A regional education authority is buying robot cars by open tender for its vocational schools, where pupils train camera-navigation networks and test them on the classroom floor. It needs a mecanum-wheel robot car that carries its own computer, cameras, screen and battery.

1. We take 500 a year, at no more than 1,200 euros each, delivered.
2. It fits a storage bay 400 mm long, 340 wide and 340 high with its cameras at any tilt, and weighs at most 6 kg unloaded.
3. It drives with a 5 kg load, also up a 1-in-10 ramp. Standing, it bears 155 N on the surface that carries the computer.
4. With the load it reaches 0.5 m/s on a level floor, forwards and sideways. It never exceeds 0.8 m/s.
5. It runs 2.5 hours at an average of 45 W. It recharges overnight from our 12.6 V, 2 A chargers (5.5 × 2.5 mm plug).
6. It takes our standard mini PC: 130 × 133 × 50 mm, four M3 threads on a 75 mm square, 9 to 15 V, 25 W.
7. One camera sits at least 250 mm above the floor and one below 150 mm. Each is set by hand to 60° up or down.
8. It also senses plain walls ahead and a dark line on the floor, with 12 mm free under its lowest part.
9. A screen of at least 6 inches can be read by someone standing behind the car.
10. A 20 N push on the screen or on a camera's support leaves no lasting bend.
11. One button stops all wheels at once, but lets the computer shut down properly. Battery and electronics are closed to pupils' hands, and no edge cuts.
12. A school technician changes a battery, motor or wheel with hand tools and no soldering. Bought units must be open to competing offers.
13. The maker is a sheet-metal shop that also moulds small plastics. It can pay for seven new dedicated forming tools at most, and has no welder.

---

**Loads with no suspension to share them**

1. *Load cases.* I allow 4.5 kg for the car. With 5 kg on board it weighs 93 N. The ramp takes 9.3 N, and rolling, assumed at 5%, takes 4.7 N. On wheels of 48.5 mm radius that is 14 × 0.0485 / 4 = 0.17 N m each. Standing, the wheels bear 155 + 44 = 199 N. A stiff body on an uneven floor can rest on two diagonal wheels, so I size each wheel and its mounting for 100 N.

**A box whose walls hold the motors**

2. *A folded tub with screwed ends.* Two plates on pillars would be simpler, but they leave the battery open to hands and need four motor brackets. A tub closes the space, and its side walls are the motor mounts. Tabs and screws join the nose and tail panels, since there is no welder.

3. *Aluminium 5052-H32.* Tub, end panels and deck come to about 1.2 kg. Mild steel is hardly stronger, so the tub would need the same gauge and gain 1.3 kg. Even with a thinner deck and thinner ends the car would reach about 6.3 kg, over the limit.

4. *Body sheet of 1.9 mm.* A wheel's 100 N acts 36.4 mm outside the motor's face. If only the gearbox's 37 mm width of wall resists, the stress is 3,640 / (37 × 1.9² / 6) = 164 MPa, against a yield of about 190. Sheet of 1.52 mm would see 255 MPa and bend.

5. *Deck of 2.66 mm.* The rims leave a span of 154 mm. With 155 N across the middle, a strip as long as the PC (130 mm) sees 39 MPa and sags 0.8 mm. At 1.9 mm it would sag 2.3 mm, and the camera mast stands on it.

6. *A common 37 mm gearmotor, 1:90.* It gives 0.6 N m rated against the 0.17 needed, and 122 rpm, or 0.62 m/s. At 1:30 it would run at 1.9 m/s, far over the limit. The output is 7 mm off centre, so I mount it shaft lowest. The gearbox then clears the floor by 2.1 mm; with the shaft level with its centre it would cut into the floor.

7. *The wheel hangs on the gearbox shaft.* A separate axle with ball bearings would spare the gearbox, but adds bearings and a housing at every wheel, which the price doesn't favour. The shaft's flat begins 28.9 mm from the wheel's middle, so 100 N gives about 2,890 / 18.8 = 154 MPa there, which plain steel bears. The gearbox's bush wears first. A brass coupling grips the flat with a set screw and drives the wheel by a 12 mm hexagon.

**Wheels that roll without a bump**

8. *Nine rollers at 45°.* Each is 18 mm across at the crown and 13.75 at the tread's ends. At the changeover, 20° from the crown, the radius is 37.12 + 4.69 + 6.67 = 48.48 mm, only 0.02 short. Eight such rollers would drop 0.14 mm at each changeover and shake the cameras.

9. *Plain bearings.* Each roller's polyamide core turns on a 2.95 mm stainless pin. Spread over the 43.4 mm between the ears, 100 N bends the pin to 215 MPa, which drawn wire bears. A ball bearing pair in each of 36 rollers would cost too much.

10. *ABS wheels, two flange moulds.* At 2,000 wheels a year, machined aluminium would cost more than moulding. The outer and inner flanges of a wheel are the same moulding turned over; only the drilling differs. Two moulds therefore serve all eight flanges. With wheel centre, core, tread and the pin's tooling I need six tools; a mould for each of the four flange types would make eight.

**Eyes and screen above the deck**

11. *Cameras on the deck, not on the nose.* A folded mast 48 mm wide holds one camera at 281 mm. A yoke on two brass spacers passes round the mast and holds the other at 131 mm. Both leads then stay with the deck when it is lifted. Wave washers hold the tilt by friction, and the bracket screws' ends stop it at 66.8° each way. A 20 N push at the mast's top gives 76 MPa at its lower window.

12. *Screen.* A 7-inch display leans 27.5° from upright, facing back and up, in a folded holder on a one-fold stand. A push of 20 N at its top edge gives 36 MPa in the stand's fold.

13. *Walls and lines.* An ultrasonic sensor looks through the nose panel. A four-channel infrared sensor hangs under the floor, its hood 16.4 mm above the ground. Its 3.3 V board would be open to hands there, so a folded cover, screwed to the floor, closes in the sensor and the floor's grommet. It is open at the eyes, has slits of 3.6 mm at its corners and leaves 14.5 mm beneath.

**Power that stops the wheels, not the computer**

14. *Two branches.* A 12 Ah pack, with three groups of four cells in series, feeds two fused and switched branches. The button cuts the motor branch at once, while the controller holds the other until the PC has shut down. On the ramp 9.3 N then pulls the loaded car against 4.7 N of rolling, and only the gearboxes' friction would keep it from running down. Two relays on the drive board therefore short the motors' windings whenever that branch is off. After the first 25 ms the motors share at most 7 A, the relays' coils take 0.07 A and the computer branch 4.9 A, so the pack gives 11.97 of its 12 A. Until then it gives 15 A, below its trip at 24 A.

15. *Leads.* Each motor's lead has a six-way plug at both ends. On the board only these four plugs are alike; every other job there has its own kind. Grommets with a 16 mm bore pass a plug of each lead that goes through them. Beside a 3.5 mm lead that would leave room for a slim finger, so a split bush with a 6 mm bore closes each of the deck's two. Loops in the two PC leads let the deck rise 130 mm.

**Making**

- Sheet parts: laser and brake, with no dedicated tools at 500 a year. Inside radii equal the gauge. Sheet of 1.9 mm holds fewer than four M3 threads, so press nuts take the screws. Edges are tumbled, or brushed on the tub, before black anodising. The two camera brackets are steel, blackened.
- Display cover: laser-cut acrylic. Battery pad: laser-cut foam. Drive board: FR4, with its parts soldered on.
- Flanges and wheel centres: moulded ABS with draft. The pin holes point nine ways, so they are drilled afterwards.
- Rollers: a moulded PA6 core, overmoulded with a TPE that bonds to it.
- Pins: cold-formed from wire, with a knurl at the inner end. Couplings: turned and milled brass.
- Bought: gearmotors, battery, PC, display, cameras, sensors, button and charging socket.

**Assembly and service**

1. Press in nuts and standoffs; screw the motors to the walls.
2. Fit board, battery, sensors, button and socket; plug in the leads; screw on the line sensor's cover, nose and tail.
3. Build mast, yoke, cameras and PC on the deck at the bench. Lower the deck, passing the two PC leads through it, and drive its eight screws. Then open a split bush round each lead and squeeze it into its grommet.
4. Fit the display and stand after the deck. Its two screws are driven from below through 10 mm holes in the floor. It comes off first, because it covers deck screws.
5. Join two flanges to each wheel centre, lay in the rollers and press the pins from the inner side.
6. Lock the couplings, then hold each wheel with one M4 screw.

**Check against the brief**

- Price: not costed. Moulded wheels, plain roller bearings, wheels on the gearbox shafts and tool-free sheet parts serve it.
- Size: met, 363 × 301 × 304 mm with a camera turned fully up.
- Mass: to be weighed. I allowed 4.5 kg, but the parts' weights add up to about 5.1, still under 6. That raises the driving loads by about 6%.
- 5 kg on the ramp: met for torque, 0.17 of 0.6 N m, or 0.34 if only two wheels grip. The bush's life is to be tested.
- 155 N standing: to be tested. The sheet, shaft and pin figures hold; the ABS ears and the bush are the doubt.
- Speed: at most 0.65 m/s on a full battery, met. Near cut-off it makes 0.62 × 10.5 / 12 = 0.54 m/s unloaded, so 0.5 with the load is to be tested, above all sideways.
- Running time: to be tested. It needs 112.5 of the pack's 133 Wh. The blocking diode and the 10.5 V cut-off both take from these, so the usable share must first be worked out from the cells' curve; below 85% the pack must grow.
- Charging: met for time, 12 Ah / 2 A = 6 hours plus the final taper. How full the pack gets behind its blocking diode is to be tested.
- Mini PC: met. The deck has four M3 holes on the 75 mm square, and the computer branch gives it 9.4 to 12.6 V.
- Cameras: met at their tilt axes, 281 and 131 mm high, 66.8° each way. Turned fully up, the lower lens's rim reaches 154 mm. The buyer must be asked whether the 150 mm applies there; if so, the camera must sit at least 4 mm lower on the yoke.
- Walls and line: sensors fitted, range to be tested. Ground clearance: met, 14.5 mm under the line sensor's cover.
- Screen: met for size, 7 inches; legibility is to be tried.
- 20 N push: mast and stand hold. Pushed down at its pivot, the nose camera pries each yoke spacer's stud with 20 × 67.5 / 2 / 2.35 = 287 N. To be tested. The camera brackets' arms, pushed sideways, aren't shown to hold: their bending, with the wave washers' squeeze, must be worked out.
- Button and edges: provided for, though on the ramp the loaded car may creep; how soon the wheels stop, the shutdown and the edges are to be tested. The ramp's pull less the rolling leaves 4.6 × 0.0485 / 4 = 0.056 N m at each wheel. At 0.62 m/s a shorted motor drives over 2.5 A through its winding and brakes with over 1.35 N m, and in proportion at lower speeds. The car therefore creeps at no more than 0.62 × 0.056 / 1.35 = 0.03 m/s; how far it does so is to be tested. Unless the gearboxes' friction holds the car, the motors need brakes, or the buyer must say that a creep will do.
- Closed electronics: met. The line sensor and the floor's grommet lie behind a folded cover, and split bushes close the deck's grommets. The floor's two driver holes, of 10 mm, stay open, as does a 4 mm gap under the display's cover; neither passes the 12 mm test finger.
- Competing offers: met for motors, computer and cameras, which have common interfaces. Another make of display driver board would need a recut cover, so the display falls short until a cover is drawn for a second make. Battery and sensors are still to be compared with rival units.
- Service: met with plugs and screws. A worn roller means a new wheel, because the slanting pins lock the flanges together.
- Tools: met, six of seven. No welding: met.

One more weak spot: the nose camera's lens stands 20 mm ahead of the nose and meets a wall first. The yoke needs a guard ahead of it, which isn't in the model yet.

design.py (build123d, millimetres) builds the pieces and their assembly, and ends with product, the parts list, where each made piece names the folder of its shop programs. Its other words: bodies: what moves as one, the first standing still; joins: how the copies of a body hold; joints: a tree, each at 0 in the pose drawn; stops: copies that meet at the end of a range; couples: gears, screws, belts and cables; rolls: how it runs on the floor; cables: drawn only; order: each copy with the way it comes from, and how far; show: about six seconds of the product at work; along: threaded on before the wire is fixed; carries: the load of its use; yearly: how many are made in a year; spec: the ratings, loads, sizes and flows of such a product; drives: what moves each axis; tools: tool points with their payload; tolerances: datums, sizes and fits that matter, by piece. Part 1 of 2:

FILE: design.py
"""Mecanum-wheel deep learning robot car. X points forward, Y to the left, Z up."""
from functools import cache
from math import acos, asin, cos, degrees, hypot, radians, sin, sqrt, tan

from build123d import *


# Sheet gauges; every inside bend radius is one thickness
BODY_T, PLATE_T, LIGHT_T, BRACKET_T = 1.9, 2.66, 1.52, 1.21
M3_CLEAR, M2_CLEAR, CLINCH_HOLE = 3.4, 2.4, 4.2

# Body
NOSE_X, BODY_Y = 170, 95  # half length and half width
FLOOR_Z, CREASE_Z, RIM_Z = 33, 77, 135
SLOPE_X = NOSE_X - (RIM_Z - CREASE_Z)  # top of the 45 degree slopes
FLOOR_TOP, DECK_Z = FLOOR_Z + BODY_T, RIM_Z + PLATE_T
WALL_TOP_Z, SEAM = 132, 0.2
RIM_X, RIM_W, RELIEF = 92, 18, 2
DECK_X = 111.5
RIM_SCREWS = [(x, y) for x in (70, -70) for y in (-85, 85)]
END_SCREW_X, END_SCREW_Y = 100, 70
END_SCREWS = [(x, y) for x in (END_SCREW_X, -END_SCREW_X) for y in (-END_SCREW_Y, END_SCREW_Y)]
TAB_Y, TAB_W, TAB_H, TAB_SCREW_Z = 62, 24, 17, 42.8  # floor tabs behind nose and tail
FITTING_X, FITTING_Z, FITTING_D = 25.5, 88.5, 12  # power button ahead, charging socket behind
GROMMET_HOLE, GROMMET_BORE = 20, 16  # the bore passes the largest plug, a USB A of 14.5 x 8
USB_GROMMET, DC_GROMMET, FLOOR_GROMMET = (78, -26), (-82, 52), (109, 14)
GROMMET_LIP, BUSH_BORE, BUSH_SLIT = 1.2, 6, 0.4  # split bushes close the deck's grommets round their leads
DRIVER_HOLE = 10  # in the floor, under each of the display stand's screws
LEAD_IN = 0.4
EDGE_BREAK = 0.3  # on the tub's outer cut edges

# Wheel drives: 37 mm gearmotor face with six M3 on a 31 circle and a 6 mm D-shaft
AXLE_X, WHEEL_Y, WHEEL_R = 98, 129.5, 48.5
GEARBOX_D, GEARBOX_L, GEARBOX_OFFSET, GEARBOX_PCD, BOSS_D, BOSS_L = 37, 24, 7, 31, 12, 6
CAN_D, CAN_L, CAP_L, RATIO = 33, 24, 13, 90
SHAFT_D, SHAFT_L, SHAFT_FLAT = 6, 21, 2.5
MOTOR_Y = BODY_Y - BODY_T
GEARBOX_HOLES = [(GEARBOX_OFFSET + GEARBOX_PCD / 2 * cos(radians(a)), GEARBOX_PCD / 2 * sin(radians(a))) for a in range(30, 360, 60)]
COUPLING_D, COUPLING_L, HEX_AF, HEX_D, HEX_L = 15, 38.5, 12, 13.8, 14  # 12 mm wheel hexagon
BORE_L, SET_SCREW_Z, SET_SCREW_L, END_THREAD_L, END_DRILL_L = 15, 5, 5, 9, 13

# Mecanum wheel, about its own axis Z
ROLLERS, ROLLER_CIRCLE, ROLLER_ANGLE = 9, 39.5, 45
TREAD_L, TREAD_END_D, CORE_L, CORE_D, COLLAR_D = 38.8, 13.75, 42.8, 9, 10.8  # the crowns keep to the wheel's circle within 0.02
SEAM_W, SEAM_DEPTH = 0.4, 0.15  # the fine lines round the tread's middle and round each collar
RIBS, RIB_PITCH, RIB_D, RIB_W = 4, 8.5, 11.5, 1.6  # key the tread to the core
PIN_D, PIN_L, PIN_POINT, PIN_HOLE, CORE_BORE = 2.95, 50.5, 0.5, 3, 3.2
KNURL_D, KNURL_L = 3.1, 3  # the pin's inner end bites into the inner flange, and stays 1.2 short of the ear's inner face
KNURL_BAND = [-0.02, 0.02]  # over the crests of the straight knurl, of 0.4 pitch
PIN_SINK, PIN_GAP = 0.7, 0.3  # the punch stops on the inner ear, with the pin so far under its face and off the outer hole's floor
FLANGE_Z, WEB_T, CUP_R, CUP_WALL, CUP_FLOOR = 21, 1.9, 25, 2, 2
FLARE_Z, FLARE_R = 12, 32  # the cup widens under the lobes to carry the rollers' thrust
EAR_IN, EAR_OUT, EAR_R, EAR_Y = 21.7, 26.6, 4, 16.8  # EAR_IN and EAR_OUT lie along the pin
RIDGE_ROOT_X, RIDGE_TIP_X, RIM_CORNER, VALLEY_X, FACET_T = 23.5, 33, (25, 28.5), 37.9, 2.5
CENTRE_Z, SPOKE_Z, SPOKES, SPOKE_W, SPOKE_FORK, SPOKE_SPREAD = 20.5, 11, 5, 2.8, 10.5, 18
HUB_R, RING_R, HUB_AF, HUB_END_Z, SOCKET_Z, HUB_FLOOR = 6.2, 21.3, 16.4, -4, 9, 2.5
WHEEL_SCREW_R, PILOT_L, HEX_PLAY, DRAFT = 17, 10, 0.15, 1
BEAD_W, BEAD_H = 1.2, 0.5  # the raised border of each window
PEG_X, PEG_D, PEG_PLAY = -22.9, 3, 0.1  # clocks both flanges to the centre, in one position only
GATE_R, GATE_ANGLE = 15, 1.5 * 360 / SPOKES  # a flange's gate lies under the cup's floor, between two screw holes
GATE_POCKET_D, GATE_POCKET_DEPTH = 5, 0.6  # takes the vestige of the other flange's gate, so that the two seat flat
PIN_SHIFT = EAR_OUT - PIN_SINK - PIN_L / 2  # of the pin toward the inner flange
# name: (x, side, hand of the rollers, first roller's angle from the top toward the front)
WHEELS = {"front right": (AXLE_X, -1, -1, 50), "rear right": (-AXLE_X, -1, 1, -82),
          "front left": (AXLE_X, 1, 1, 20), "rear left": (-AXLE_X, 1, -1, 20)}

# Mast, yoke and cameras
MAST_X, MAST_W, MAST_TOP, MAST_FOOT = 109.5, 48, 296, 20
MAST_WINDOW, MAST_WINDOW_Z, MAST_SLOT_Z, MAST_SLOT = (21, 13.5), (182, 252.5), 217, (37, 3.2)
MAST_SPARE_Y, MAST_SPARE_Z = 11.5, 155
MAST_SCREWS = [(95, -14), (95, 14)]
SPACER_X, SPACER_Y, SPACER_L, SPACER_AF, SPACER_STUD = 100, 41, 10, 4.7, 8
YOKE_X, YOKE_BACK_X, YOKE_W, YOKE_GAP, APRON_Z, TONGUE_W, TONGUE_Z = 141, 93, 102, 60, 140.5, 44, 112
YOKE_Z = DECK_Z + SPACER_L
CAMERA_W, CAMERA_L, LENS_SEAT, LENS_TIP, GLAND_L = 36, 11, 11, 21.5, 3
ARM_L, ARM_W, ARM_R, DISC_D, BRACKET_SCREW_Y, FORK_PLAY = 26.5, 10, 4, 26, 13, 0.25
ARM_Y = CAMERA_W / 2 + FORK_PLAY + BRACKET_T
PIVOT_HEAD_D, SHOULDER_D, PIVOT_HOLE, PIVOT_THREAD_L, WAVE_GAP = 5, 3, 3.2, 3.5, 0.5  # M2 shoulder screws
SHOULDER_L = FORK_PLAY + BRACKET_T + WAVE_GAP  # the shoulder seats on the case, and so sets the wave washer's squeeze
BRACKET_SCREW_L = 12  # long enough for the screws' ends to stop the case
STOP_R = hypot(ARM_L + PLATE_T - BRACKET_SCREW_L + 0.3, 1.5)  # from the pivot to the chamfered end of a screw
TILT_RANGE = round(degrees(acos(CAMERA_L / 2 / STOP_R) - asin(1.5 / STOP_R)), 1)
CAMERAS = {"mast camera": (MAST_X, 281, 30), "nose camera": (YOKE_X, 131, 12)}  # bracket's x and z, tilt down

# Mini PC
PC_X, PC_L, PC_W, PC_H, PC_FEET, PC_R, PC_HOLES = -6.5, 130, 133, 48, 2, 10, 75
VENTS, VENT_PITCH, VENT_X, VENT_Z = 12, 7.1, -4.5, 13
USB_Y, USB_Z, USB_SHELL = (-5, 15.5, 36), (27, 36), (12, 4.5)  # USB type A
PC_FRONT, PC_REAR = PC_X + PC_L / 2, PC_X - PC_L / 2
REAR_USB_Y, REAR_HDMI_Y, REAR_Z, HDMI_SHELL = 22, -8, 36, (14, 4.5)  # HDMI type A

# Display, in the holder's own frame: X across, Y up the slope, Z out of its back
DISPLAY_X, DISPLAY_Z, LEAN = -65, 237.5, 27.5
HOLDER_W, HOLDER_H, HOLDER_D, TOP_LIP, LOW_LIP = 176, 121, 17.5, 6.5, 10
PANEL_W, PANEL_H, PANEL_BACK, PANEL_FACE, PANEL_HOLES = 168, 110, -8, -14, (158, 94)
COVER_W, COVER_H, COVER_Y, COVER_Z, COVER_T, COVER_HOLES = 96, 65, 22, 4, 2, (78, 53)
VIDEO_X, VIDEO_Y, MICRO_Y, MICRO_SHELL = -42, 34.5, (18, 7.5), (6.9, 1.8)  # micro-USB B
BACKLIGHT_X, BACKLIGHT_Y, BACKLIGHT_SIZE = -44.3, -2, (4, 7.5)
HDMI_L, MICRO_L, SOCKET_H = 8.5, 5.4, 9  # lengths of the plugs' shells, and height of the upright sockets that take them
DRIVER_W, DRIVER_H, DRIVER_T, DRIVER_PLAY = 94, 59, 1.2, 0.5  # the driver board lies on the panel's back, behind a window in the holder
PLUG_Z = COVER_Z + COVER_T
DRIVER_Z = PLUG_Z - SOCKET_H
STAND_W, STAND_TOP, STAND_SCREW_X, STAND_SCREW_Y, STAND_TOE_X, STAND_FOOT_X = 82, -15.5, 26.5, -30, -89.5, -96
STAND_FEET = [(STAND_FOOT_X, -STAND_SCREW_X), (STAND_FOOT_X, STAND_SCREW_X)]
STAND_HEEL_X = DISPLAY_X - (DISPLAY_Z - DECK_Z) * tan(radians(LEAN))
DISPLAY = Plane((DISPLAY_X, 0, DISPLAY_Z), x_dir=(0, 1, 0), z_dir=(cos(radians(LEAN)), 0, -sin(radians(LEAN))))

# Sonar and line sensor
SONAR_Y, SONAR_Z, SONAR_D, SONAR_CAN_L, SONAR_X = 15.3, 45.3, 16, 12, 152.8
SONAR_SCREW_Y, SONAR_SCREW_Z = 22, 50.5
LINE_X, LINE_W, LINE_L, LINE_SPACER, PCB_T = 163, 72, 41, 12, 1.6
LINE_SCREWS = [(144, -28), (144, 28)]
LINE_EYES = (-33, -5, 5, 33)
GUARD_X, GUARD_L, GUARD_W, GUARD_DEPTH, GUARD_FOOT = 132, 75, 84, 17, 14  # the sensor's cover: length outside, width and depth inside
GUARD_EYE, GUARD_RELIEF, GUARD_GAP = (9, 7), 1, 0.5
GUARD_SCREWS = [(GUARD_X, -50), (GUARD_X, 50)]

# Battery and drive board
BATTERY_X, BATTERY_L, BATTERY_W, BATTERY_H, PAD_T, PAD_SQUEEZE = -43, 68, 112, 39, 6, 2
CLAMP_L, CLAMP_FOOT, CLAMP_LIP, CLAMP_PLAY, CLAMP_HOLES = 60, 15, 12, 0.4, (44, 134)
CLAMP_H = BATTERY_H + PAD_T - PAD_SQUEEZE
BOARD_X, BOARD_L, BOARD_W, BOARD_HOLES, STANDOFF_L = 36, 76, 135, (68, 112), 10
BOARD_SHIFT = -7.5  # of the outline against the holes: the supply section reaches past the right pair
BOARD_Z = FLOOR_Z + STANDOFF_L
RELAYS, RELAY_SIZE = [(0, 22), (0, 40)], (29, 12.7, 15.7)  # on the board; each shorts two motors
# name: (x, y, angle) on the board
SOCKETS = {"front right": (33, -39, 90), "rear right": (-33, -39, -90), "front left": (33, 39, 90), "rear left": (-33, 39, -90), "line": (33, 17, 90),
           "sonar": (33, -1, 90), "button": (-13, -27, 0), "charger": (-33, -68, 90), "battery": (-20, -53, 0), "pc": (21, -54.5, 0), "usb": (32, -19, -90)}
# Each job has its own kind of plug, so that no lead goes into a wrong socket: only the four motors' are alike
XH_6, XH_4, XH_3, XH_2 = [(2.5 * ways + 0.7, 4.1) for ways in (6, 4, 3, 2)]
PH_6, VH_2, XT30, MINI_USB = (12.3, 2.9), (8.1, 7.9), (8.8, 3.6), (6.8, 3)
SOCKET_WALL, SOCKET_FLOOR, XH_H, XH_PLUG_H, XT30_H, XT30_PLUG_H, MINI_USB_H = 0.8, 2, 7, 7.8, 9, 16, 9
PH_H, PH_PLUG_H, VH_H, VH_PLUG_H = 6, 6.8, 11, 14.5

LOW = (Align.CENTER, Align.CENTER, Align.MIN)
HIGH = (Align.CENTER, Align.CENTER, Align.MAX)
UP, DOWN, AHEAD, BACK, LEFT, RIGHT = (0, 0, 1), (0, 0, -1), (1, 0, 0), (-1, 0, 0), (0, 1, 0), (0, -1, 0)


def corners(size, x=0, y=0):
    """The four corners of a hole pattern."""
    return [(x + i * size[0] / 2, y + j * size[1] / 2) for i in (1, -1) for j in (-1, 1)]


def strip(plane, path, t):
    """The section of a folded sheet that lies to the left of path."""
    path = [Vector(p) for p in path]
    lefts = [Vector(a.Y - b.Y, b.X - a.X).normalized() for a, b in zip(path, path[1:])]
    other = [p + (m + n) * t / (1 + m.dot(n)) for p, m, n in zip(path, lefts[:1] + lefts, lefts + lefts[-1:])]
    with BuildSketch(plane) as section:
        Polygon(*path, *other[::-1], align=None)
        for p, q, m, n in zip(path[1:], other[1:], lefts, lefts[1:]):
            outside, inside = (p, q) if m.cross(n).Z > 0 else (q, p)
            fillet(section.vertices().sort_by_distance(outside)[0], 2 * t)
            fillet(section.vertices().sort_by_distance(inside)[0], t)
    return section.sketch


def holes(plane, points, d):
    """Round holes on a plane."""
    with BuildSketch(plane) as pattern:
        with Locations(*points):
            Circle(d / 2)
    return pattern.sketch


# ---------------------------------------------------------------- folded body

def folded_tub():
    """Floor, side walls, rims and end tabs in one sheet; the origin is under the middle of the floor."""
    height, top, tab_x = RIM_Z - FLOOR_Z, WALL_TOP_Z - FLOOR_Z, NOSE_X - BODY_T
    end = tab_x - SEAM
    slope = NOSE_X + CREASE_Z - FLOOR_Z - (BODY_T + SEAM) * sqrt(2)
    relief_z = height - 2 * BODY_T - RELIEF
    with BuildPart() as tub:
        extrude(strip(Plane.YZ, [(-BODY_Y, height), (-BODY_Y, 0), (BODY_Y, 0), (BODY_Y, height)], BODY_T), end, both=True)
        with BuildSketch(Plane.XZ) as side:
            Polygon((0, 0), (end, 0), (end, slope - end), (slope - top, top), (RIM_X + RELIEF, top), (RIM_X + RELIEF, relief_z), (0, relief_z), align=None)
            fillet(side.vertices().sort_by_distance((end, slope - end))[0], 3)
            with Locations((RIM_X + RELIEF / 2, relief_z)):
                Circle(RELIEF / 2, mode=Mode.SUBTRACT)
            mirror(about=Plane.YZ)
        extrude(amount=BODY_Y, both=True, mode=Mode.INTERSECT)
        rim = extrude(strip(Plane.YZ, [(BODY_Y, relief_z), (BODY_Y, height), (BODY_Y - RIM_W, height)], BODY_T), RIM_X, both=True)
        mirror(rim, Plane.XZ)
        with BuildSketch():
            with GridLocations(2 * end, 2 * TAB_Y, 2, 2):
                RectangleRounded(2 * (2 * BODY_T + RELIEF), TAB_W + 2 * RELIEF, RELIEF / 2)
        extrude(amount=BODY_T, mode=Mode.SUBTRACT)
        for y in (-TAB_Y, TAB_Y):
            tab = extrude(strip(Plane.XZ.offset(y), [(tab_x - 10, 0), (tab_x, 0), (tab_x, TAB_H)], BODY_T), TAB_W / 2, both=True)
            mirror(tab, Plane.YZ)
        extrude(holes(Plane.YZ, [(y, TAB_SCREW_Z - FLOOR_Z) for y in (-TAB_Y, TAB_Y)], CLINCH_HOLE), NOSE_X, both=True, mode=Mode.SUBTRACT)
        extrude(holes(Plane.XY.offset(height), RIM_SCREWS, CLINCH_HOLE), -BODY_T, mode=Mode.SUBTRACT)
        with BuildSketch(Plane.XZ):  # gearmotor seats
            with Locations(*[(x, WHEEL_R - FLOOR_Z) for x in (AXLE_X, -AXLE_X)]):
                Circle(BOSS_D / 2 + 0.1)
                with Locations(*[(across, up) for up, across in GEARBOX_HOLES]):
                    Circle(M3_CLEAR / 2)
        extrude(amount=BODY_Y, both=True, mode=Mode.SUBTRACT)
        extrude(holes(Plane.XZ, [(x, FITTING_Z - FLOOR_Z) for x in (FITTING_X, -FITTING_X)], FITTING_D + 0.3), BODY_Y, mode=Mode.SUBTRACT)
        for points, d in ((corners(BOARD_HOLES, BOARD_X) + corners(CLAMP_HOLES, BATTERY_X) + GUARD_SCREWS, CLINCH_HOLE), (LINE_SCREWS, M3_CLEAR),
                          ([FLOOR_GROMMET], GROMMET_HOLE), (STAND_FEET, DRIVER_HOLE)):
            extrude(holes(Plane.XY, points, d), BODY_T, mode=Mode.SUBTRACT)
    return tub.part


def make_tub():
    """The outer cut edges of floor and walls, which a hand meets, are broken by brushing."""
    with BuildPart() as tub:
        add(folded_tub())
        sides, floor = tub.faces().sort_by(Axis.Y), tub.faces().sort_by(Axis.Z)[0]
        outlines = [edge for face in (sides[0], floor, sides[-1]) for edge in face.outer_wire().edges()]
        folds = [edge for edge in outlines if abs(edge.center().X) < RELIEF or abs(abs(edge.center().Y) - TAB_Y) < RELIEF]
        chamfer([edge for edge in outlines if edge not in folds], EDGE_BREAK)  # runs on round the bends
    return tub.part


def make_tail_panel():
    """Upright strip, slope and a flange under the deck; the origin is the middle of the lower outer edge."""
    height, run = RIM_Z - FLOOR_Z, NOSE_X - SLOPE_X
    with BuildPart() as panel:
        extrude(strip(Plane.XZ, [(0, 0), (0, CREASE_Z - FLOOR_Z), (-run, height), (-run - RIM_W, height)], BODY_T), BODY_Y, both=True)
        with BuildSketch(Plane((-run, 0, height), x_dir=(-1, 0, 1), z_dir=(1, 0, 1))):
            with Locations((RIM_W / 2 - 3, BODY_Y), (RIM_W / 2 - 3, -BODY_Y)):
                Rectangle(RIM_W, 6)
        extrude(amount=-RIM_W, mode=Mode.SUBTRACT)
        with BuildSketch(Plane.XY.offset(height)):  # room for the nuts under the deck
            with Locations((-run - RIM_W, 0)):
                RectangleRounded(20, 2 * SPACER_Y + 16, 3)
            with Locations(*[(END_SCREW_X - NOSE_X, y) for y in (-END_SCREW_Y, END_SCREW_Y)]):
                Circle(CLINCH_HOLE / 2)
        extrude(amount=-BODY_T, mode=Mode.SUBTRACT)
        extrude(holes(Plane.YZ, [(y, TAB_SCREW_Z - FLOOR_Z) for y in (-TAB_Y, TAB_Y)], M3_CLEAR + 0.2), -BODY_T, mode=Mode.SUBTRACT)
    return panel.part


def make_nose_panel():
    """The tail panel's shape with two holes for the sonar."""
    with BuildPart() as panel:
        add(make_tail_panel())
        extrude(holes(Plane.YZ, [(y, SONAR_Z - FLOOR_Z) for y in (-SONAR_Y, SONAR_Y)], SONAR_D + 1), -BODY_T, mode=Mode.SUBTRACT)
    return panel.part


SPACERS = [(SPACER_X, -SPACER_Y), (SPACER_X, SPACER_Y)]
PC_SCREWS = corners((PC_HOLES, PC_HOLES), PC_X)


def make_deck():
    with BuildPart() as deck:
        with BuildSketch():
            RectangleRounded(2 * DECK_X, 2 * BODY_Y, 1)
        extrude(amount=PLATE_T)
        for points, d in ((RIM_SCREWS + END_SCREWS, M3_CLEAR + 0.2), (PC_SCREWS + STAND_FEET, M3_CLEAR), (SPACERS, M3_CLEAR - 0.2),
                          (MAST_SCREWS, CLINCH_HOLE), ([USB_GROMMET, DC_GROMMET], GROMMET_HOLE)):
            extrude(holes(Plane.XY, points, d), PLATE_T, mode=Mode.SUBTRACT)
    return deck.part


# ---------------------------------------------------------------- mast, yoke and camera brackets

def make_mast():
    """The origin is on the deck, under the middle of the front face."""
    with BuildPart() as mast:
        extrude(strip(Plane.XZ, [(-MAST_FOOT, 0), (0, 0), (0, MAST_TOP - DECK_Z)], PLATE_T), MAST_W / 2, both=True)
        fillet(mast.edges().filter_by(Axis.X).group_by(Axis.Z)[-1], 3)
        fillet(mast.edges().filter_by(Axis.Z).group_by(Axis.X)[0], 3)
        with BuildSketch(Plane.YZ):
            with Locations(*[(0, z - DECK_Z) for z in MAST_WINDOW_Z]):
                RectangleRounded(*MAST_WINDOW, 0.5)
            for side in (-1, 1):
                with Locations((side * BRACKET_SCREW_Y, MAST_SLOT_Z - DECK_Z)):
                    SlotOverall(*MAST_SLOT, rotation=90)
                with Locations((side * BRACKET_SCREW_Y, CAMERAS["mast camera"][1] - DECK_Z)):
                    Circle(M3_CLEAR / 2)
                with Locations((side * MAST_SPARE_Y, MAST_SPARE_Z - DECK_Z)):
                    Circle(2.25)
        extrude(amount=-PLATE_T, mode=Mode.SUBTRACT)
        extrude(holes(Plane.XY, [(x - MAST_X, y) for x, y in MAST_SCREWS], M3_CLEAR), PLATE_T, mode=Mode.SUBTRACT)
    return mast.part


def make_camera_yoke():
    """Two wings round the mast, an apron and the nose camera's tongue; the origin is on the front face, level with the wings' underside."""
    back, apron, tip = YOKE_BACK_X - YOKE_X, APRON_Z - YOKE_Z, TONGUE_Z - YOKE_Z
    with BuildPart() as yoke:
        extrude(strip(Plane.XZ, [(0, tip), (0, PLATE_T), (back, PLATE_T)], PLATE_T), YOKE_W / 2, both=True)
        with BuildSketch(Plane.YZ) as front:
            Polygon((0, tip), (TONGUE_W / 2, tip), (TONGUE_W / 2, apron), (YOKE_W / 2, apron), (YOKE_W / 2, PLATE_T), (0, PLATE_T), align=None)
            for corner, r in (((TONGUE_W / 2, tip), 5), ((TONGUE_W / 2, apron), 3), ((YOKE_W / 2, apron), 3)):
                fillet(front.vertices().sort_by_distance(corner)[0], r)
            mirror(about=Plane.YZ)
        extrude(amount=back, mode=Mode.INTERSECT)
        with BuildSketch():
            with Locations((back, 0)):
                RectangleRounded(2 * (-back - 10), YOKE_GAP, 3)  # a bar of 10 lies across the brake's die
            with Locations(*[(x - YOKE_X, y) for x, y in SPACERS]):
                Circle(M3_CLEAR / 2)
        extrude(amount=PLATE_T, mode=Mode.SUBTRACT)
        fillet(yoke.edges().filter_by(Axis.Z).group_by(Axis.X)[0], 3)
        extrude(holes(Plane.YZ, [(y, CAMERAS["nose camera"][1] - YOKE_Z) for y in (-BRACKET_SCREW_Y, BRACKET_SCREW_Y)], M3_CLEAR), -PLATE_T, mode=Mode.SUBTRACT)
    return yoke.part


def make_camera_bracket():
    """A U with a round base; the origin is the middle of the base's back."""
    with BuildPart() as bracket:
        extrude(strip(Plane.XY, [(ARM_L + ARM_R, ARM_Y), (0, ARM_Y), (0, -ARM_Y), (ARM_L + ARM_R, -ARM_Y)], BRACKET_T), ARM_W / 2, both=True)
        with BuildSketch(Plane.XZ):
            Polygon((0, -ARM_W / 2), (ARM_R, -ARM_W / 2), (ARM_L, -ARM_R), (ARM_L, ARM_R), (ARM_R, ARM_W / 2), (0, ARM_W / 2), align=None)
            with Locations((ARM_L, 0)):
                Circle(ARM_R)
                Circle(PIVOT_HOLE / 2, mode=Mode.SUBTRACT)
        extrude(amount=ARM_Y, both=True, mode=Mode.INTERSECT)
        extrude(holes(Plane.YZ, [(0, 0)], DISC_D), BRACKET_T)
        with BuildSketch(Plane.YZ):
            with Locations((-BRACKET_SCREW_Y, 0), (BRACKET_SCREW_Y, 0)):
                Circle(M3_CLEAR / 2 - 0.1)
            with Locations((0, -8.5), (0, 8.5)):
                SlotOverall(9, M3_CLEAR)
        extrude(amount=BRACKET_T, mode=Mode.SUBTRACT)
    return bracket.part


# ---------------------------------------------------------------- display mounting

STAND_SCREWS = [(-STAND_SCREW_X, STAND_SCREW_Y), (STAND_SCREW_X, STAND_SCREW_Y)]
COVER_SCREWS = corners(COVER_HOLES, y=COVER_Y)


def make_display_stand():
    """A leaning plate with its foot folded forward; the origin is the heel, on the deck."""
    slant = Plane((DISPLAY_X - STAND_HEEL_X, 0, DISPLAY_Z - DECK_Z), x_dir=DISPLAY.x_dir, z_dir=DISPLAY.z_dir)
    top = slant.from_local_coords((0, STAND_TOP, 0))
    with BuildPart() as stand:
        extrude(strip(Plane.XZ, [(top.X, top.Z), (0, 0), (STAND_TOE_X - STAND_HEEL_X, 0)], PLATE_T), STAND_W / 2, both=True)
        fillet(stand.edges().filter_by(Axis(top, slant.z_dir)).group_by(Axis.Z)[-1], 4)
        extrude(holes(slant, STAND_SCREWS, M3_CLEAR), PLATE_T, mode=Mode.SUBTRACT)
        extrude(holes(Plane.XY, [(x - STAND_HEEL_X, y) for x, y in STAND_FEET], CLINCH_HOLE), PLATE_T, mode=Mode.SUBTRACT)
    return stand.part


def make_display_holder():
    """A channel whose lips reach over the display's upper and lower edges."""
    h = HOLDER_H / 2
    with BuildPart() as holder:
        extrude(strip(Plane.YZ, [(h - TOP_LIP, -HOLDER_D), (h, -HOLDER_D), (h, 0), (-h, 0), (-h, -HOLDER_D), (LOW_LIP - h, -HOLDER_D)], LIGHT_T), HOLDER_W / 2, both=True)
        with BuildSketch():  # window for the driver board
            with Locations((0, COVER_Y)):
                RectangleRounded(DRIVER_W + 2 * DRIVER_PLAY, DRIVER_H + 2 * DRIVER_PLAY, 2)
        extrude(amount=-LIGHT_T, mode=Mode.SUBTRACT)
        for points, d in ((corners(PANEL_HOLES), M3_CLEAR), (STAND_SCREWS, CLINCH_HOLE)):
            extrude(holes(Plane.XY, points, d), -LIGHT_T, mode=Mode.SUBTRACT)
    return holder.part


def make_display_cover():
    """Smoked plate over the display's driver board, with openings for its four sockets."""
    with BuildPart() as cover:
        with BuildSketch():
            RectangleRounded(COVER_W, COVER_H, 1.5)
            with Locations(*corners(COVER_HOLES)):
                Circle(M3_CLEAR / 2, mode=Mode.SUBTRACT)
            with Locations((VIDEO_X, VIDEO_Y - COVER_Y)):
                RectangleRounded(HDMI_SHELL[1] + 2, HDMI_SHELL[0] + 2, 0.5, mode=Mode.SUBTRACT)
            with Locations(*[(VIDEO_X, y - COVER_Y) for y in MICRO_Y]):
                RectangleRounded(MICRO_SHELL[1] + 2.5, MICRO_SHELL[0] + 1.3, 0.5, mode=Mode.SUBTRACT)
            with Locations((BACKLIGHT_X, BACKLIGHT_Y - COVER_Y)):
                RectangleRounded(BACKLIGHT_SIZE[0] + 0.6, BACKLIGHT_SIZE[1] + 0.6, 0.5, mode=Mode.SUBTRACT)
        extrude(amount=COVER_T)
    return cover.part


# ---------------------------------------------------------------- inside the body

def make_battery_clamp():
    """A hat across the battery, with a lip ahead of it and behind it."""
    y, x, top = BATTERY_W / 2 + CLAMP_PLAY + LIGHT_T, BATTERY_L / 2 + CLAMP_PLAY + LIGHT_T, CLAMP_H + LIGHT_T
    inner = y - LIGHT_T
    with BuildPart() as clamp:
        extrude(strip(Plane.YZ, [(-y - CLAMP_FOOT, 0), (-inner, 0), (-inner, CLAMP_H), (inner, CLAMP_H), (inner, 0), (y + CLAMP_FOOT, 0)], LIGHT_T), CLAMP_L / 2, both=True)
        extrude(strip(Plane.XZ, [(x, top - CLAMP_LIP), (x, top), (-x, top), (-x, top - CLAMP_LIP)], LIGHT_T), CLAMP_L / 2, both=True)
        extrude(holes(Plane.XY, corners(CLAMP_HOLES), M3_CLEAR + 0.4), LIGHT_T, mode=Mode.SUBTRACT)
    return clamp.part


def make_battery_pad():
    with BuildPart() as pad:
        with BuildSketch():
            RectangleRounded(CLAMP_L - 10, BATTERY_W - 22, 4)
        extrude(amount=PAD_T)
    return pad.part


def make_sonar_bracket():
    """An angle on the floor; the origin is under the middle of its upright face."""
    height = SONAR_SCREW_Z - FLOOR_TOP + 4.5
    with BuildPart() as bracket:
        extrude(strip(Plane.XZ, [(-15, 0), (0, 0), (0, height)], LIGHT_T), 33, both=True)
        with BuildSketch(Plane.YZ):
            with Locations((0, height)):
                RectangleRounded(18, 20, 2)
            with Locations(*[(y, SONAR_SCREW_Z - FLOOR_TOP) for y in (-SONAR_SCREW_Y, SONAR_SCREW_Y)]):
                Circle(M2_CLEAR / 2)
        extrude(amount=-LIGHT_T, mode=Mode.SUBTRACT)
        extrude(holes(Plane.XY, [(x - SONAR_X, y) for x, y in LINE_SCREWS], M3_CLEAR), LIGHT_T, mode=Mode.SUBTRACT)
    return bracket.part


def make_sensor_cover():
    """A tray under the floor, open at the line sensor's eyes; the origin is level with its flanges' upper faces."""
    end, inner, low = GUARD_L / 2, GUARD_W / 2, -GUARD_DEPTH
    with BuildPart() as cover:
        extrude(strip(Plane.YZ, [(inner + GUARD_FOOT, 0), (inner, 0), (inner, low), (-inner, low), (-inner, 0), (-inner - GUARD_FOOT, 0)], LIGHT_T), end - 2 * LIGHT_T - GUARD_RELIEF, both=True)
        extrude(strip(Plane.XZ, [(-end, -GUARD_GAP), (-end, low - LIGHT_T), (end, low - LIGHT_T), (end, -GUARD_GAP)], LIGHT_T), inner - LIGHT_T - GUARD_RELIEF, both=True)
        tips = cover.edges().filter_by(Axis.Z).group_by(Axis.Y)
        fillet(tips[0] + tips[-1], 3)
        with BuildSketch(Plane.XY.offset(low)):
            with Locations(*[(LINE_X - 5 - GUARD_X, eye) for eye in LINE_EYES]):
                RectangleRounded(*GUARD_EYE, 1)
        extrude(amount=-LIGHT_T, mode=Mode.SUBTRACT)
        extrude(holes(Plane.XY, [(x - GUARD_X, y) for x, y in GUARD_SCREWS], M3_CLEAR), -LIGHT_T, mode=Mode.SUBTRACT)
    return cover.part


def make_drive_board():
    with BuildPart() as board:
        with BuildSketch():
            with Locations((0, BOARD_SHIFT)):
                Rectangle(BOARD_L, BOARD_W)
            with Locations(*corners(BOARD_HOLES)):
                Circle(1.6, mode=Mode.SUBTRACT)
            for name, pitch, d in (("battery", 5, 2.7), ("pc", 3.96, 1.7), ("usb", 7.3, 2)):  # the sockets' large pins
                x, y, angle = SOCKETS[name]
                with Locations((x, y)), PolarLocations(pitch / 2, 2, angle):
                    Circle(d / 2, mode=Mode.SUBTRACT)
            with Locations(Vector(SOCKETS["pc"][:2]) + (-3.48, 3.4)):  # the VH header's peg
                Circle(1.45 / 2, mode=Mode.SUBTRACT)
        extrude(amount=PCB_T)
    return board.part


def make_coupling():
    """From the 6 mm D-shaft, reamed H7, to the wheel's 12 mm hexagon."""
    r, point = COUPLING_D / 2, 1 / tan(radians(59))
    with BuildPart() as coupling:
        with BuildSketch(Plane.XZ):
            Polygon((SHAFT_D / 2 + 0.4, 0), (r - 0.4, 0), (r, 0.4), (r, COUPLING_L - HEX_L), (HEX_D / 2, COUPLING_L - HEX_L),
                    (HEX_D / 2, COUPLING_L - 0.9), (HEX_D / 2 - 0.9, COUPLING_L), (2.2, COUPLING_L), (2, COUPLING_L - 0.2),
                    (2, COUPLING_L - END_THREAD_L), (1.65, COUPLING_L - END_THREAD_L), (1.65, COUPLING_L - END_DRILL_L), (0, COUPLING_L - END_DRILL_L - 1.65 * point),
                    (0, BORE_L + 1 + 2.9 * point), (2.9, BORE_L + 1), (2.9, BORE_L), (SHAFT_D / 2, BORE_L), (SHAFT_D / 2, 0.4), align=None)
        revolve(axis=Axis.Z)
        with BuildSketch(Plane.XY.offset(COUPLING_L)):
            Circle(r + 1)
            RegularPolygon(HEX_AF / 2, 6, major_radius=False, mode=Mode.SUBTRACT)
        extrude(amount=-HEX_L, mode=Mode.SUBTRACT)
        extrude(holes(Plane.YZ, [(0, SET_SCREW_Z)], 4), r, mode=Mode.SUBTRACT)
    return coupling.part


# ---------------------------------------------------------------- mecanum wheel

PIN_WAY = Vector(0, sin(radians(ROLLER_ANGLE)), cos(radians(ROLLER_ANGLE)))  # of a right-hand wheel's first roller
SLOPE = tan(radians(DRAFT))


def pin_plane(number, hand):
    """The middle of a roller, with Z along its pin toward the wheel's outer face."""
    return Rot(Z=number * 360 / ROLLERS) * Plane((ROLLER_CIRCLE, 0, 0), x_dir=AHEAD, z_dir=(0, hand * PIN_WAY.Y, PIN_WAY.Z)).location


def lobe_fold(ear_depth, facet_depth):
    """All that lies above one lobe's two facets, at those depths under their outer faces."""
    on_ear = lambda x, y: Vector(x, y, (EAR_OUT - y * PIN_WAY.Y) / PIN_WAY.Z)
    root, tip = on_ear(RIDGE_ROOT_X, (EAR_OUT - FLANGE_Z * PIN_WAY.Z) / PIN_WAY.Y), on_ear(RIDGE_TIP_X, EAR_Y + EAR_R)
    facet = (tip - root).cross(Vector(*RIM_CORNER, FLANGE_Z) - root).normalized()
    with BuildPart() as fold:
        with BuildSketch(Plane.XY.offset(FLANGE_Z + 1)):
            with Locations((31.5, 18.5)):
                Rectangle(33, 27)
        extrude(amount=-FLANGE_Z, taper=5)
        split(bisect_by=Plane(PIN_WAY * (EAR_OUT - ear_depth), z_dir=PIN_WAY))
        split(bisect_by=Plane(root - facet * facet_depth, z_dir=facet))
    return fold.part


@cache
def flange_outside():
    """A right-hand flange's rim, face and cup, filled in below."""
    rim_start = Vector(RIM_CORNER).rotate(Axis.Z, -360 / ROLLERS)
    low, high = (ROLLER_CIRCLE, EAR_Y - EAR_R), (ROLLER_CIRCLE, EAR_Y + EAR_R)
    with BuildLine() as lobe:
        Polyline(rim_start, (VALLEY_X, low[1]), low)
        ThreePointArc(low, (ROLLER_CIRCLE + EAR_R, EAR_Y), high)
        Polyline(high, (RIDGE_TIP_X - 0.5, high[1]), RIM_CORNER)
    with BuildPart() as outside:
        with BuildSketch():
            make_face([edge.rotate(Axis.Z, k * 360 / ROLLERS) for k in range(ROLLERS) for edge in lobe.edges()])
        extrude(amount=FLANGE_Z, taper=DRAFT * 0.6)
        with PolarLocations(0, ROLLERS):
            add(lobe_fold(0, 0), mode=Mode.SUBTRACT)
        with BuildSketch(Plane.XZ):  # the lobes' tips fall away inside the wheel's circle
            with BuildLine():
                TangentArc((ROLLER_CIRCLE + 1, FLANGE_Z), (WHEEL_R - 1, FLANGE_Z - 7), tangent=(1, -0.2))
                Polyline((WHEEL_R - 1, FLANGE_Z - 7), (WHEEL_R + 2, FLANGE_Z), (ROLLER_CIRCLE + 1, FLANGE_Z))
            make_face()
        revolve(axis=Axis.Z, mode=Mode.SUBTRACT)
        with BuildSketch(Plane.XZ):
            mouth = CUP_R + (FLANGE_Z - CUP_FLOOR) * SLOPE
            Polygon((0, CUP_FLOOR), (CUP_R - 0.4, CUP_FLOOR), (CUP_R, CUP_FLOOR + 0.4), (mouth, FLANGE_Z - 0.4), (mouth + 0.4, FLANGE_Z), (0, FLANGE_Z), align=None)
        revolve(axis=Axis.Z, mode=Mode.SUBTRACT)
        with BuildSketch():  # keyed to the wheel centre
            RegularPolygon((HUB_AF + HEX_PLAY) / 2, 6, major_radius=False)
            with PolarLocations(WHEEL_SCREW_R, SPOKES):
                Circle(1.6)
            with Locations((PEG_X, 0)):
                Circle((PEG_D + PEG_PLAY) / 2)
        extrude(amount=CUP_FLOOR, mode=Mode.SUBTRACT)
    return outside.part


@cache
def flange_underside():
    """All that lies under a right-hand flange: round its cup, under its web, under its lobes and in the pocket for its mate's gate."""
    with BuildPart() as under:
        with Locations((0, 0, FLANGE_Z - WEB_T)):
            Box(3 * WHEEL_R, 3 * WHEEL_R, 2 * FLANGE_Z, align=HIGH)
        with BuildSketch(Plane.XZ):
            Polygon((0, 0), (CUP_R + CUP_WALL, 0), (CUP_R + CUP_WALL + FLARE_Z * SLOPE, FLARE_Z), (FLARE_R, FLANGE_Z), (0, FLANGE_Z), align=None)
        revolve(axis=Axis.Z, mode=Mode.SUBTRACT)
        with PolarLocations(0, ROLLERS):
            add(lobe_fold(EAR_OUT - EAR_IN, FACET_T), mode=Mode.SUBTRACT)
        with PolarLocations(GATE_R, 1, -GATE_ANGLE):
            Cone(GATE_POCKET_D / 2 + 3 * GATE_POCKET_DEPTH, GATE_POCKET_D / 2, GATE_POCKET_DEPTH, align=LOW)
    return under.part


# The pins go in from the inner side: through the inner flange's ears from outside, and into blind holes in the outer flange's
BLIND_MOUTH, BLIND_DEPTH = Pos(Z=EAR_IN), PIN_L / 2 - PIN_SHIFT + PIN_GAP - EAR_IN
THROUGH_MOUTH, THROUGH_DEPTH = Pos(Z=EAR_OUT) * Rot(X=180), EAR_OUT - EAR_IN + 0.2


def flange(hand, mouth, depth):
    """A lobed flange whose pin holes are drilled and countersunk from the side that the pins enter."""
    r = PIN_HOLE / 2
    with BuildPart() as drill:
        with BuildSketch(Plane.XZ):
            Polygon((0, -0.1), (r + LEAD_IN + 0.1, -0.1), (r, LEAD_IN), (r, depth), (0, depth), align=None)
        revolve(axis=Axis.Z)
    with BuildPart() as plate:
        add(flange_outside())
        add(flange_underside(), mode=Mode.SUBTRACT)
        with Locations(*[pin_plane(k, 1) * mouth for k in range(ROLLERS)]):
            add(drill.part, mode=Mode.SUBTRACT)
        if hand < 0:
            mirror(about=Plane.XZ, mode=Mode.REPLACE)
    return plate.part


def make_right_outer_flange():
    return flange(1, BLIND_MOUTH, BLIND_DEPTH)


def make_right_inner_flange():
    return flange(1, THROUGH_MOUTH, THROUGH_DEPTH)


def make_left_outer_flange():
    return flange(-1, BLIND_MOUTH, BLIND_DEPTH)


def make_left_inner_flange():
    return flange(-1, THROUGH_MOUTH, THROUGH_DEPTH)


def make_wheel_centre():
    """Ring, five Y spokes with a bead round each window, and a hub with the 12 mm hexagon socket."""
    spoke_h, skirt_h = CENTRE_Z - SPOKE_Z, SPOKE_Z - CUP_FLOOR
    with BuildSketch(Plane.XY.offset(CENTRE_Z)) as gaps:
        Circle(RING_R)
        Circle(HUB_R, mode=Mode.SUBTRACT)
        with PolarLocations(0, SPOKES):
            Rectangle(SPOKE_FORK + 2, SPOKE_W + 0.4, align=(Align.MIN, Align.CENTER), mode=Mode.SUBTRACT)
            for side in (-1, 1):
                fork, end = Vector(SPOKE_FORK, 0), Vector(RING_R + 0.5, 0).rotate(Axis.Z, side * SPOKE_SPREAD)
                SlotCenterPoint((fork + end) / 2, end, SPOKE_W, mode=Mode.SUBTRACT)
    pockets, windows = gaps.sketch.faces().sort_by(SortBy.AREA)[:SPOKES], gaps.sketch.faces().sort_by(SortBy.AREA)[SPOKES:]
    with BuildPart() as centre:
        with Locations((0, 0, SPOKE_Z)):
            Cone(CUP_R, CUP_R - (spoke_h - BEAD_H) * SLOPE, spoke_h - BEAD_H, align=LOW)
        chamfer(centre.edges().sort_by(Axis.Z)[-1], 0.4)
        extrude([Face(window.outer_wire().offset_2d(BEAD_W)) for window in windows], BEAD_H, dir=DOWN)
        extrude(holes(Plane.XY.offset(CENTRE_Z), [(0, 0)], 2 * HUB_R - 0.4), -BEAD_H)
        extrude(windows, -spoke_h, taper=DRAFT, mode=Mode.SUBTRACT)
        extrude(pockets, 2.2 - spoke_h, taper=DRAFT, mode=Mode.SUBTRACT)
        with BuildSketch(Plane.XZ):  # skirt
            Polygon((RING_R + 1.1, SPOKE_Z), (RING_R + 1.1 + skirt_h * SLOPE, CUP_FLOOR), (CUP_R - skirt_h * SLOPE - 0.4, CUP_FLOOR),
                    (CUP_R - skirt_h * SLOPE, CUP_FLOOR + 0.4), (CUP_R, SPOKE_Z), align=None)
        revolve(axis=Axis.Z)
        with BuildSketch(Plane.XY.offset(SPOKE_Z)):  # hub and screw bosses
            RegularPolygon(HUB_AF / 2 + 0.08, 6, major_radius=False)
            with PolarLocations(WHEEL_SCREW_R, SPOKES):
                Circle(3.1)
            with Locations((PEG_X, 0)):
                Circle(PEG_D / 2 + 0.25)
        extrude(amount=-skirt_h, taper=DRAFT * 0.6)
        extrude(centre.faces().filter_by(Plane.XY).group_by(Axis.Z)[0].sort_by_distance((0, 0, CUP_FLOOR))[0], CUP_FLOOR - HUB_END_Z, taper=DRAFT * 0.6)
        extrude(holes(Plane.XY.offset(CUP_FLOOR), [(PEG_X, 0)], PEG_D), -2 * CUP_FLOOR - LEAD_IN)
        chamfer(centre.edges().filter_by(GeomType.CIRCLE).sort_by(Axis.Z)[0], LEAD_IN)
        with BuildSketch(Plane.XY.offset(SOCKET_Z)):
            RegularPolygon((HEX_AF + HEX_PLAY) / 2, 6, major_radius=False)
        extrude(amount=HUB_END_Z - SOCKET_Z, taper=-DRAFT * 0.55, mode=Mode.SUBTRACT)
        extrude(holes(Plane.XY.offset(SOCKET_Z), [(0, 0)], 4.3), HUB_FLOOR, mode=Mode.SUBTRACT)
        with Locations((0, 0, SOCKET_Z + HUB_FLOOR)):
            Cone(4.15, 4.3, CENTRE_Z - SOCKET_Z - HUB_FLOOR, align=LOW, mode=Mode.SUBTRACT)
        with Locations((0, 0, CUP_FLOOR)), PolarLocations(WHEEL_SCREW_R, SPOKES):
            Cone(1.2, 1.1, PILOT_L, align=LOW, mode=Mode.SUBTRACT)
    return centre.part


def seam(r, z):
    """A fine V groove round a body of radius r about Z."""
    with BuildPart() as groove:
        with BuildSketch(Plane.XZ):
            Polygon((r - SEAM_DEPTH, z), (r + SEAM_DEPTH, z - SEAM_W), (r + SEAM_DEPTH, z + SEAM_W), align=None)
        revolve(axis=Axis.Z)
    return groove.part


def core_ribs():
    with BuildPart() as ribs:
        with Locations(*[(0, 0, (k - (RIBS - 1) / 2) * RIB_PITCH) for k in range(RIBS)]):
            Cylinder(RIB_D / 2, RIB_W)
    return ribs.part


def make_roller_core():
    """A ribbed spool that runs on the pin; its collars show at both ends of the tread."""
    with BuildPart() as core:
        Cylinder(COLLAR_D / 2, CORE_L)
        chamfer(core.edges().filter_by(GeomType.CIRCLE), 0.3)
        with BuildSketch():
            Circle(COLLAR_D)
            Circle(CORE_D / 2, mode=Mode.SUBTRACT)
        extrude(amount=TREAD_L / 2, both=True, mode=Mode.SUBTRACT)
        add(core_ribs())
        for side in (-1, 1):
            add(seam(COLLAR_D / 2, side * (TREAD_L + CORE_L) / 4), mode=Mode.SUBTRACT)
        Cylinder(CORE_BORE / 2, CORE_L, mode=Mode.SUBTRACT)
        chamfer(core.edges().filter_by(GeomType.CIRCLE).group_by(SortBy.RADIUS)[0], LEAD_IN)
    return core.part


def make_roller_tread():
    """A barrel whose crown follows the wheel's circle."""
    h = TREAD_L / 2
    with BuildPart() as tread:
        with BuildSketch(Plane.XZ):
            with BuildLine():
                Polyline((TREAD_END_D / 2, h), (CORE_D / 2, h), (CORE_D / 2, -h), (TREAD_END_D / 2, -h))
                ThreePointArc((TREAD_END_D / 2, -h), (WHEEL_R - ROLLER_CIRCLE, 0), (TREAD_END_D / 2, h))
            make_face()
        revolve(axis=Axis.Z)
        add(core_ribs(), mode=Mode.SUBTRACT)
        add(seam(WHEEL_R - ROLLER_CIRCLE, 0), mode=Mode.SUBTRACT)
    return tread.part


def make_roller_pin():
    """Pointed at its outer end; the band at its inner end is the knurl, over its crests."""
    with BuildPart() as pin:
        Cylinder(PIN_D / 2, PIN_L)
        chamfer(pin.edges().sort_by(Axis.Z)[-1], PIN_POINT)
        with Locations((0, 0, -PIN_L / 2)):
            Cylinder(KNURL_D / 2, KNURL_L, align=LOW)
    return pin.part


# ---------------------------------------------------------------- bought units

MOTOR_BACK = -GEARBOX_L - CAN_L
ENCODER_SOCKET = Plane((CAN_D / 2 - 5, 0, -PCB_T - XH_6[1] / 2 - SOCKET_WALL), x_dir=LEFT, z_dir=AHEAD).location


def keyed(size):
    """A plug's section, with a rib on one long side."""
    with BuildSketch() as section:
        Rectangle(*size)
        with Locations((0, size[1] / 2)):
            Rectangle(1.5, SOCKET_WALL)
    return section.sketch


def keyed_socket(size, height):
    with BuildPart() as shroud:
        Box(size[0] + 2 * SOCKET_WALL, size[1] + 2 * SOCKET_WALL, height, align=LOW)
        extrude(Pos(Z=SOCKET_FLOOR) * keyed(size), height, mode=Mode.SUBTRACT)
    return shroud.part


def keyed_plug(size, height):
    """The origin is that of its socket."""
    with BuildPart() as housing:
        extrude(Pos(Z=SOCKET_FLOOR) * keyed(size), height)
        chamfer(housing.edges().group_by(Axis.Z)[0].filter_by(Axis.Y).sort_by(SortBy.LENGTH)[-2:], 0.4)
    return housing.part


def make_usb_socket():
    with BuildPart() as shell:
        Box(MINI_USB[0] + 0.9, MINI_USB[1] + 0.9, MINI_USB_H, align=LOW)
        with Locations((0, 0, SOCKET_FLOOR)):
            Box(*MINI_USB, MINI_USB_H, align=LOW, mode=Mode.SUBTRACT)
    return shell.part


def make_brake_relay():
    with BuildPart() as relay:
        Box(*RELAY_SIZE, align=LOW)
        chamfer(relay.edges().group_by(Axis.Z)[-1], 0.5)
    return relay.part


def make_gearmotor_case():
    """Gearbox and motor can; the origin is on the face, on the output axis."""
    with BuildPart() as case:
        with Locations((GEARBOX_OFFSET, 0, 0)):
            Cylinder(GEARBOX_D / 2, GEARBOX_L, align=HIGH)
            Cylinder(CAN_D / 2, GEARBOX_L + CAN_L, align=HIGH)
        Cylinder(BOSS_D / 2, BOSS_L, align=LOW)
        chamfer(case.edges().sort_by(Axis.Z)[-1], 0.5)
        extrude(holes(Plane.XY, GEARBOX_HOLES, 3), -6, mode=Mode.SUBTRACT)
        for x, d, top, length in ((0, SHAFT_D + 0.03, BOSS_L, BOSS_L + 20.1), (0, 10.2, -1.9, 3.2), (GEARBOX_OFFSET, 7.6, -16.9, 6.2),
                                  (GEARBOX_OFFSET, 2.05, -20, 30), (GEARBOX_OFFSET, 23, -GEARBOX_L - 2.9, CAN_L - 5.8)):
            with Locations((x, 0, top)):
                Cylinder(d / 2, length, align=HIGH, mode=Mode.SUBTRACT)
    return case.part


def make_gearmotor_shaft():
    with BuildPart() as shaft:
        with Locations((0, 0, SHAFT_L)):
            Cylinder(SHAFT_D / 2 - 0.015, SHAFT_L + 20, align=HIGH)
        chamfer(shaft.edges().sort_by(Axis.Z)[-1], 0.4)
        with Locations((0, 0, -2)):
            Cylinder(5, 3, align=HIGH)
        with Locations((SHAFT_FLAT + 1, 0, BOSS_L + 1.5)):
            Box(2, SHAFT_D, SHAFT_L, align=LOW, mode=Mode.SUBTRACT)
    return shaft.part


def make_gearmotor_rotor():
    """Pinion, armature and the encoder's magnet ring on one shaft."""
    with BuildPart() as rotor:
        for d, top, length in ((7.4, -17, 6), (2, -17, 39), (22, -GEARBOX_L - 3, CAN_L - 6), (14, MOTOR_BACK - 3, 4)):
            with Locations((0, 0, top)):
                Cylinder(d / 2, length, align=HIGH)
    return rotor.part


def make_encoder_board():
    """Two Hall sensors a quarter turn apart, and the six-way socket."""
    with BuildPart() as board:
        Cylinder(CAN_D / 2 - 1.5, PCB_T, align=HIGH)
        with Locations((0, 0, -PCB_T)):
            with PolarLocations(8.6, 2, 135, 180):
                Box(1.5, 4, 5, align=HIGH)
        add(ENCODER_SOCKET * keyed_socket(XH_6, XH_H))
        Cylinder(2, PCB_T, align=HIGH, mode=Mode.SUBTRACT)
    return board.part


def make_encoder_cap():
    with BuildPart() as cap:
        Cylinder(CAN_D / 2, CAP_L, align=HIGH)
        fillet(cap.edges().sort_by(Axis.Z)[0], 1.5)
        Cylinder(CAN_D / 2 - 1.2, CAP_L - 1.2, align=HIGH, mode=Mode.SUBTRACT)
        with Locations((CAN_D / 2, 0)):
            Box(12, XH_6[0] + 2 * SOCKET_WALL + 0.4, 7.6, align=HIGH, mode=Mode.SUBTRACT)
    return cap.part


def make_battery():
    with BuildPart() as battery:
        Box(BATTERY_L, BATTERY_W, BATTERY_H, align=LOW)
        fillet(battery.edges(), 3)
    return battery.part


def make_mini_pc():
    front, rear = Plane.YZ.offset(PC_L / 2), Plane.YZ.offset(-PC_L / 2)
    with BuildPart() as pc:
        with BuildSketch(Plane.XY.offset(PC_FEET)):
            RectangleRounded(PC_L, PC_W, PC_R)
        extrude(amount=PC_H)
        fillet(pc.edges().group_by(Axis.Z)[-1] + pc.edges().group_by(Axis.Z)[0], 1.2)
        feet = corners((PC_HOLES, PC_HOLES))  # M3 on a 75 square
        extrude(holes(Plane.XY, feet, 12), PC_FEET)
        extrude(holes(Plane.XY, feet, 3), 7, mode=Mode.SUBTRACT)
        for y, depth in ((PC_W / 2, -4), (-PC_W / 2, 4)):
            with BuildSketch(Plane.XZ.offset(y)):
                with Locations((VENT_X, VENT_Z)), GridLocations(VENT_PITCH, 0, VENTS, 1):
                    SlotOverall(13.5, 3.2, rotation=90)
            extrude(amount=depth, mode=Mode.SUBTRACT)
        for plane, columns, depth in ((front, USB_Y, -9), (rear, [REAR_USB_Y], 9)):
            with BuildSketch(plane):
                with Locations(*[(y, z) for y in columns for z in USB_Z]):
                    Rectangle(*USB_SHELL)
                    with Locations((0, 0.9)):
                        Rectangle(10.6, 1.6, mode=Mode.SUBTRACT)
            extrude(amount=depth, mode=Mode.SUBTRACT)
        with BuildSketch(rear):  # video, supply and network sockets
            with Locations((REAR_HDMI_Y, REAR_Z)):
                Rectangle(*HDMI_SHELL)
            with Locations((DC_GROMMET[1], REAR_Z)):  # 5.5 x 2.5 barrel
                Circle(2.75)
            with Locations((-36, 20)):
                Rectangle(12, 10)
        extrude(amount=9, mode=Mode.SUBTRACT)
    return pc.part

def make_display():
    """The 7 inch panel's frame, with four tapped posts for the holder and four for its driver board."""
    with BuildPart() as display:
        with BuildSketch(Plane.XY.offset(PANEL_BACK)):
            RectangleRounded(PANEL_W, PANEL_H, 1.5)
        extrude(amount=PANEL_FACE - PANEL_BACK + 1.1)
        posts = Plane.XY.offset(-LIGHT_T)
        extrude(holes(posts, corners(PANEL_HOLES), 5.5), PANEL_BACK + LIGHT_T)
        extrude(holes(posts, corners(PANEL_HOLES), 3), -6, mode=Mode.SUBTRACT)
        posts = Plane.XY.offset(DRIVER_Z - DRIVER_T)
        extrude(holes(posts, COVER_SCREWS, 5), PANEL_BACK - DRIVER_Z + DRIVER_T)
        extrude(holes(posts, COVER_SCREWS, 3), -5, mode=Mode.SUBTRACT)
    return display.part


def make_display_glass():
    with BuildPart() as glass:
        with BuildSketch(Plane.XY.offset(PANEL_FACE)):
            RectangleRounded(PANEL_W - 1, PANEL_H - 1, 1.5)
        extrude(amount=1.1)
    return glass.part


def make_display_board():
    """The display's driver, with four sleeves, an upright HDMI socket and two upright micro-USB sockets."""
    face = Plane.XY.offset(DRIVER_Z)
    with BuildPart() as board:
        with BuildSketch(face):
            with Locations((0, COVER_Y)):
                RectangleRounded(DRIVER_W, DRIVER_H, 2)
        extrude(amount=-DRIVER_T)
        extrude(holes(face, COVER_SCREWS, 5), COVER_Z - DRIVER_Z)
        extrude(holes(face, COVER_SCREWS, 3.2), SOCKET_H, both=True, mode=Mode.SUBTRACT)
        for y, (long, short), shell in ((VIDEO_Y, HDMI_SHELL, HDMI_L), *[(y, MICRO_SHELL, MICRO_L) for y in MICRO_Y]):
            with Locations((VIDEO_X, y, PLUG_Z)):
                Box(short + 0.8, long + 0.8, SOCKET_H, align=HIGH)
                Box(short, long, shell + 0.2, align=HIGH, mode=Mode.SUBTRACT)
        with BuildSketch(face):
            with Locations((0, COVER_Y)):
                Rectangle(14, 14)
            with Locations((34, COVER_Y)):
                Rectangle(5, 30)
        extrude(amount=1.4)
    return board.part


def make_backlight_socket():
    with BuildPart() as socket:
        Box(*BACKLIGHT_SIZE, SOCKET_H, align=LOW)
        with Locations((0, 0, SOCKET_H)):
            Box(BACKLIGHT_SIZE[0] - 1.4, BACKLIGHT_SIZE[1] - 1.4, 4, align=HIGH, mode=Mode.SUBTRACT)
    return socket.part


def make_camera():
    """The origin is on the pivot axis, and it looks along X."""
    with BuildPart() as camera:
        with BuildSketch(Plane.YZ):
            RectangleRounded(CAMERA_W, CAMERA_W, 1.2)
        extrude(amount=CAMERA_L / 2, both=True)
        chamfer(camera.edges().group_by(Axis.X)[-1], 0.4)
        chamfer(camera.edges().group_by(Axis.X)[0], 2 * LEAD_IN)  # leads the case into its fork
        with BuildSketch(Plane.YZ.offset(CAMERA_L / 2)):
            RectangleRounded(23, 23, 2)
        extrude(amount=2.5)
        fillet(camera.edges().group_by(Axis.X)[-1], 0.8)
        plate = Plane.YZ.offset(CAMERA_L / 2 + 2.5)
        extrude(holes(plate, corners((17, 17)), 1.2), -1, mode=Mode.SUBTRACT)
        with BuildSketch(plate):  # notch beside the lens's lock screw
            with Locations((-11.5, 0)):
                Rectangle(7, 5)
        extrude(amount=-2, mode=Mode.SUBTRACT)
        extrude(holes(Plane.YZ, [(0, 0)], 15), LENS_SEAT)
        extrude(holes(Plane.XZ.offset(7), [(LENS_SEAT - 2.2, 0)], 3.2), 2)
        extrude(holes(Plane.YZ, [(0, 0)], 5.5), -CAMERA_L / 2 - GLAND_L)
        extrude(holes(Plane.YZ.offset(LENS_SEAT), [(0, 0)], 12), -8, mode=Mode.SUBTRACT)  # M12 x 0.5 lens mount
        for side in (-1, 1):
            extrude(holes(Plane.XZ.offset(side * CAMERA_W / 2), [(0, 0)], 2), -side * 4.5, mode=Mode.SUBTRACT)
    return camera.part


def make_lens():
    """M12 lens with its lock ring; the origin is where the ring bears."""
    tip = LENS_TIP - LENS_SEAT
    with BuildPart() as lens:
        with BuildSketch(Plane.XZ):
            with BuildLine():
                Polyline((0, tip - 0.3), (0, -6), (6, -6), (6, 0), (7.2, 0), (7.2, 1.5), (6, 1.5), (6, 3), (7.3, 3), (7.8, 3.5), (7.8, tip - 0.5), (7.3, tip), (6.3, tip), (5, tip - 1.2))
                RadiusArc((5, tip - 1.2), (0, tip - 0.3), -15)
            make_face()
        revolve(axis=Axis.Z)
    return lens.part


SONAR_BOARD_X = NOSE_X + 0.4 - SONAR_CAN_L - SONAR_X


def make_sonar_board():
    """The origin is between the cans, level with the ends of the two tapped posts."""
    posts = [(y, SONAR_SCREW_Z - SONAR_Z) for y in (-SONAR_SCREW_Y, SONAR_SCREW_Y)]
    with BuildPart() as board:
        with BuildSketch(Plane.YZ.offset(SONAR_BOARD_X)):
            RectangleRounded(52, 20, 1)
        extrude(amount=-PCB_T)
        extrude(holes(Plane.YZ, posts, 4), SONAR_BOARD_X)
        extrude(holes(Plane.YZ, posts, 2), 5, mode=Mode.SUBTRACT)
        with Locations((0, 0, 5)):
            Box(2 * (SONAR_BOARD_X - PCB_T), 12, 5)
    return board.part


def make_sonar_can():
    with BuildPart() as can:
        Cylinder(SONAR_D / 2, SONAR_CAN_L, align=LOW)
        fillet(can.edges().sort_by(Axis.Z)[-1], 0.5)
        with Locations((0, 0, SONAR_CAN_L)):
            Cylinder(6.3, 1.5, align=HIGH, mode=Mode.SUBTRACT)
    return can.part


def make_sonar_mesh():
    with BuildPart() as mesh:
        Cylinder(6.3, 0.5, align=LOW)
    return mesh.part


LINE_SOCKET = Plane((PH_H - LINE_L, FLOOR_GROMMET[1], PH_6[1] / 2 + SOCKET_WALL), x_dir=RIGHT, z_dir=BACK).location
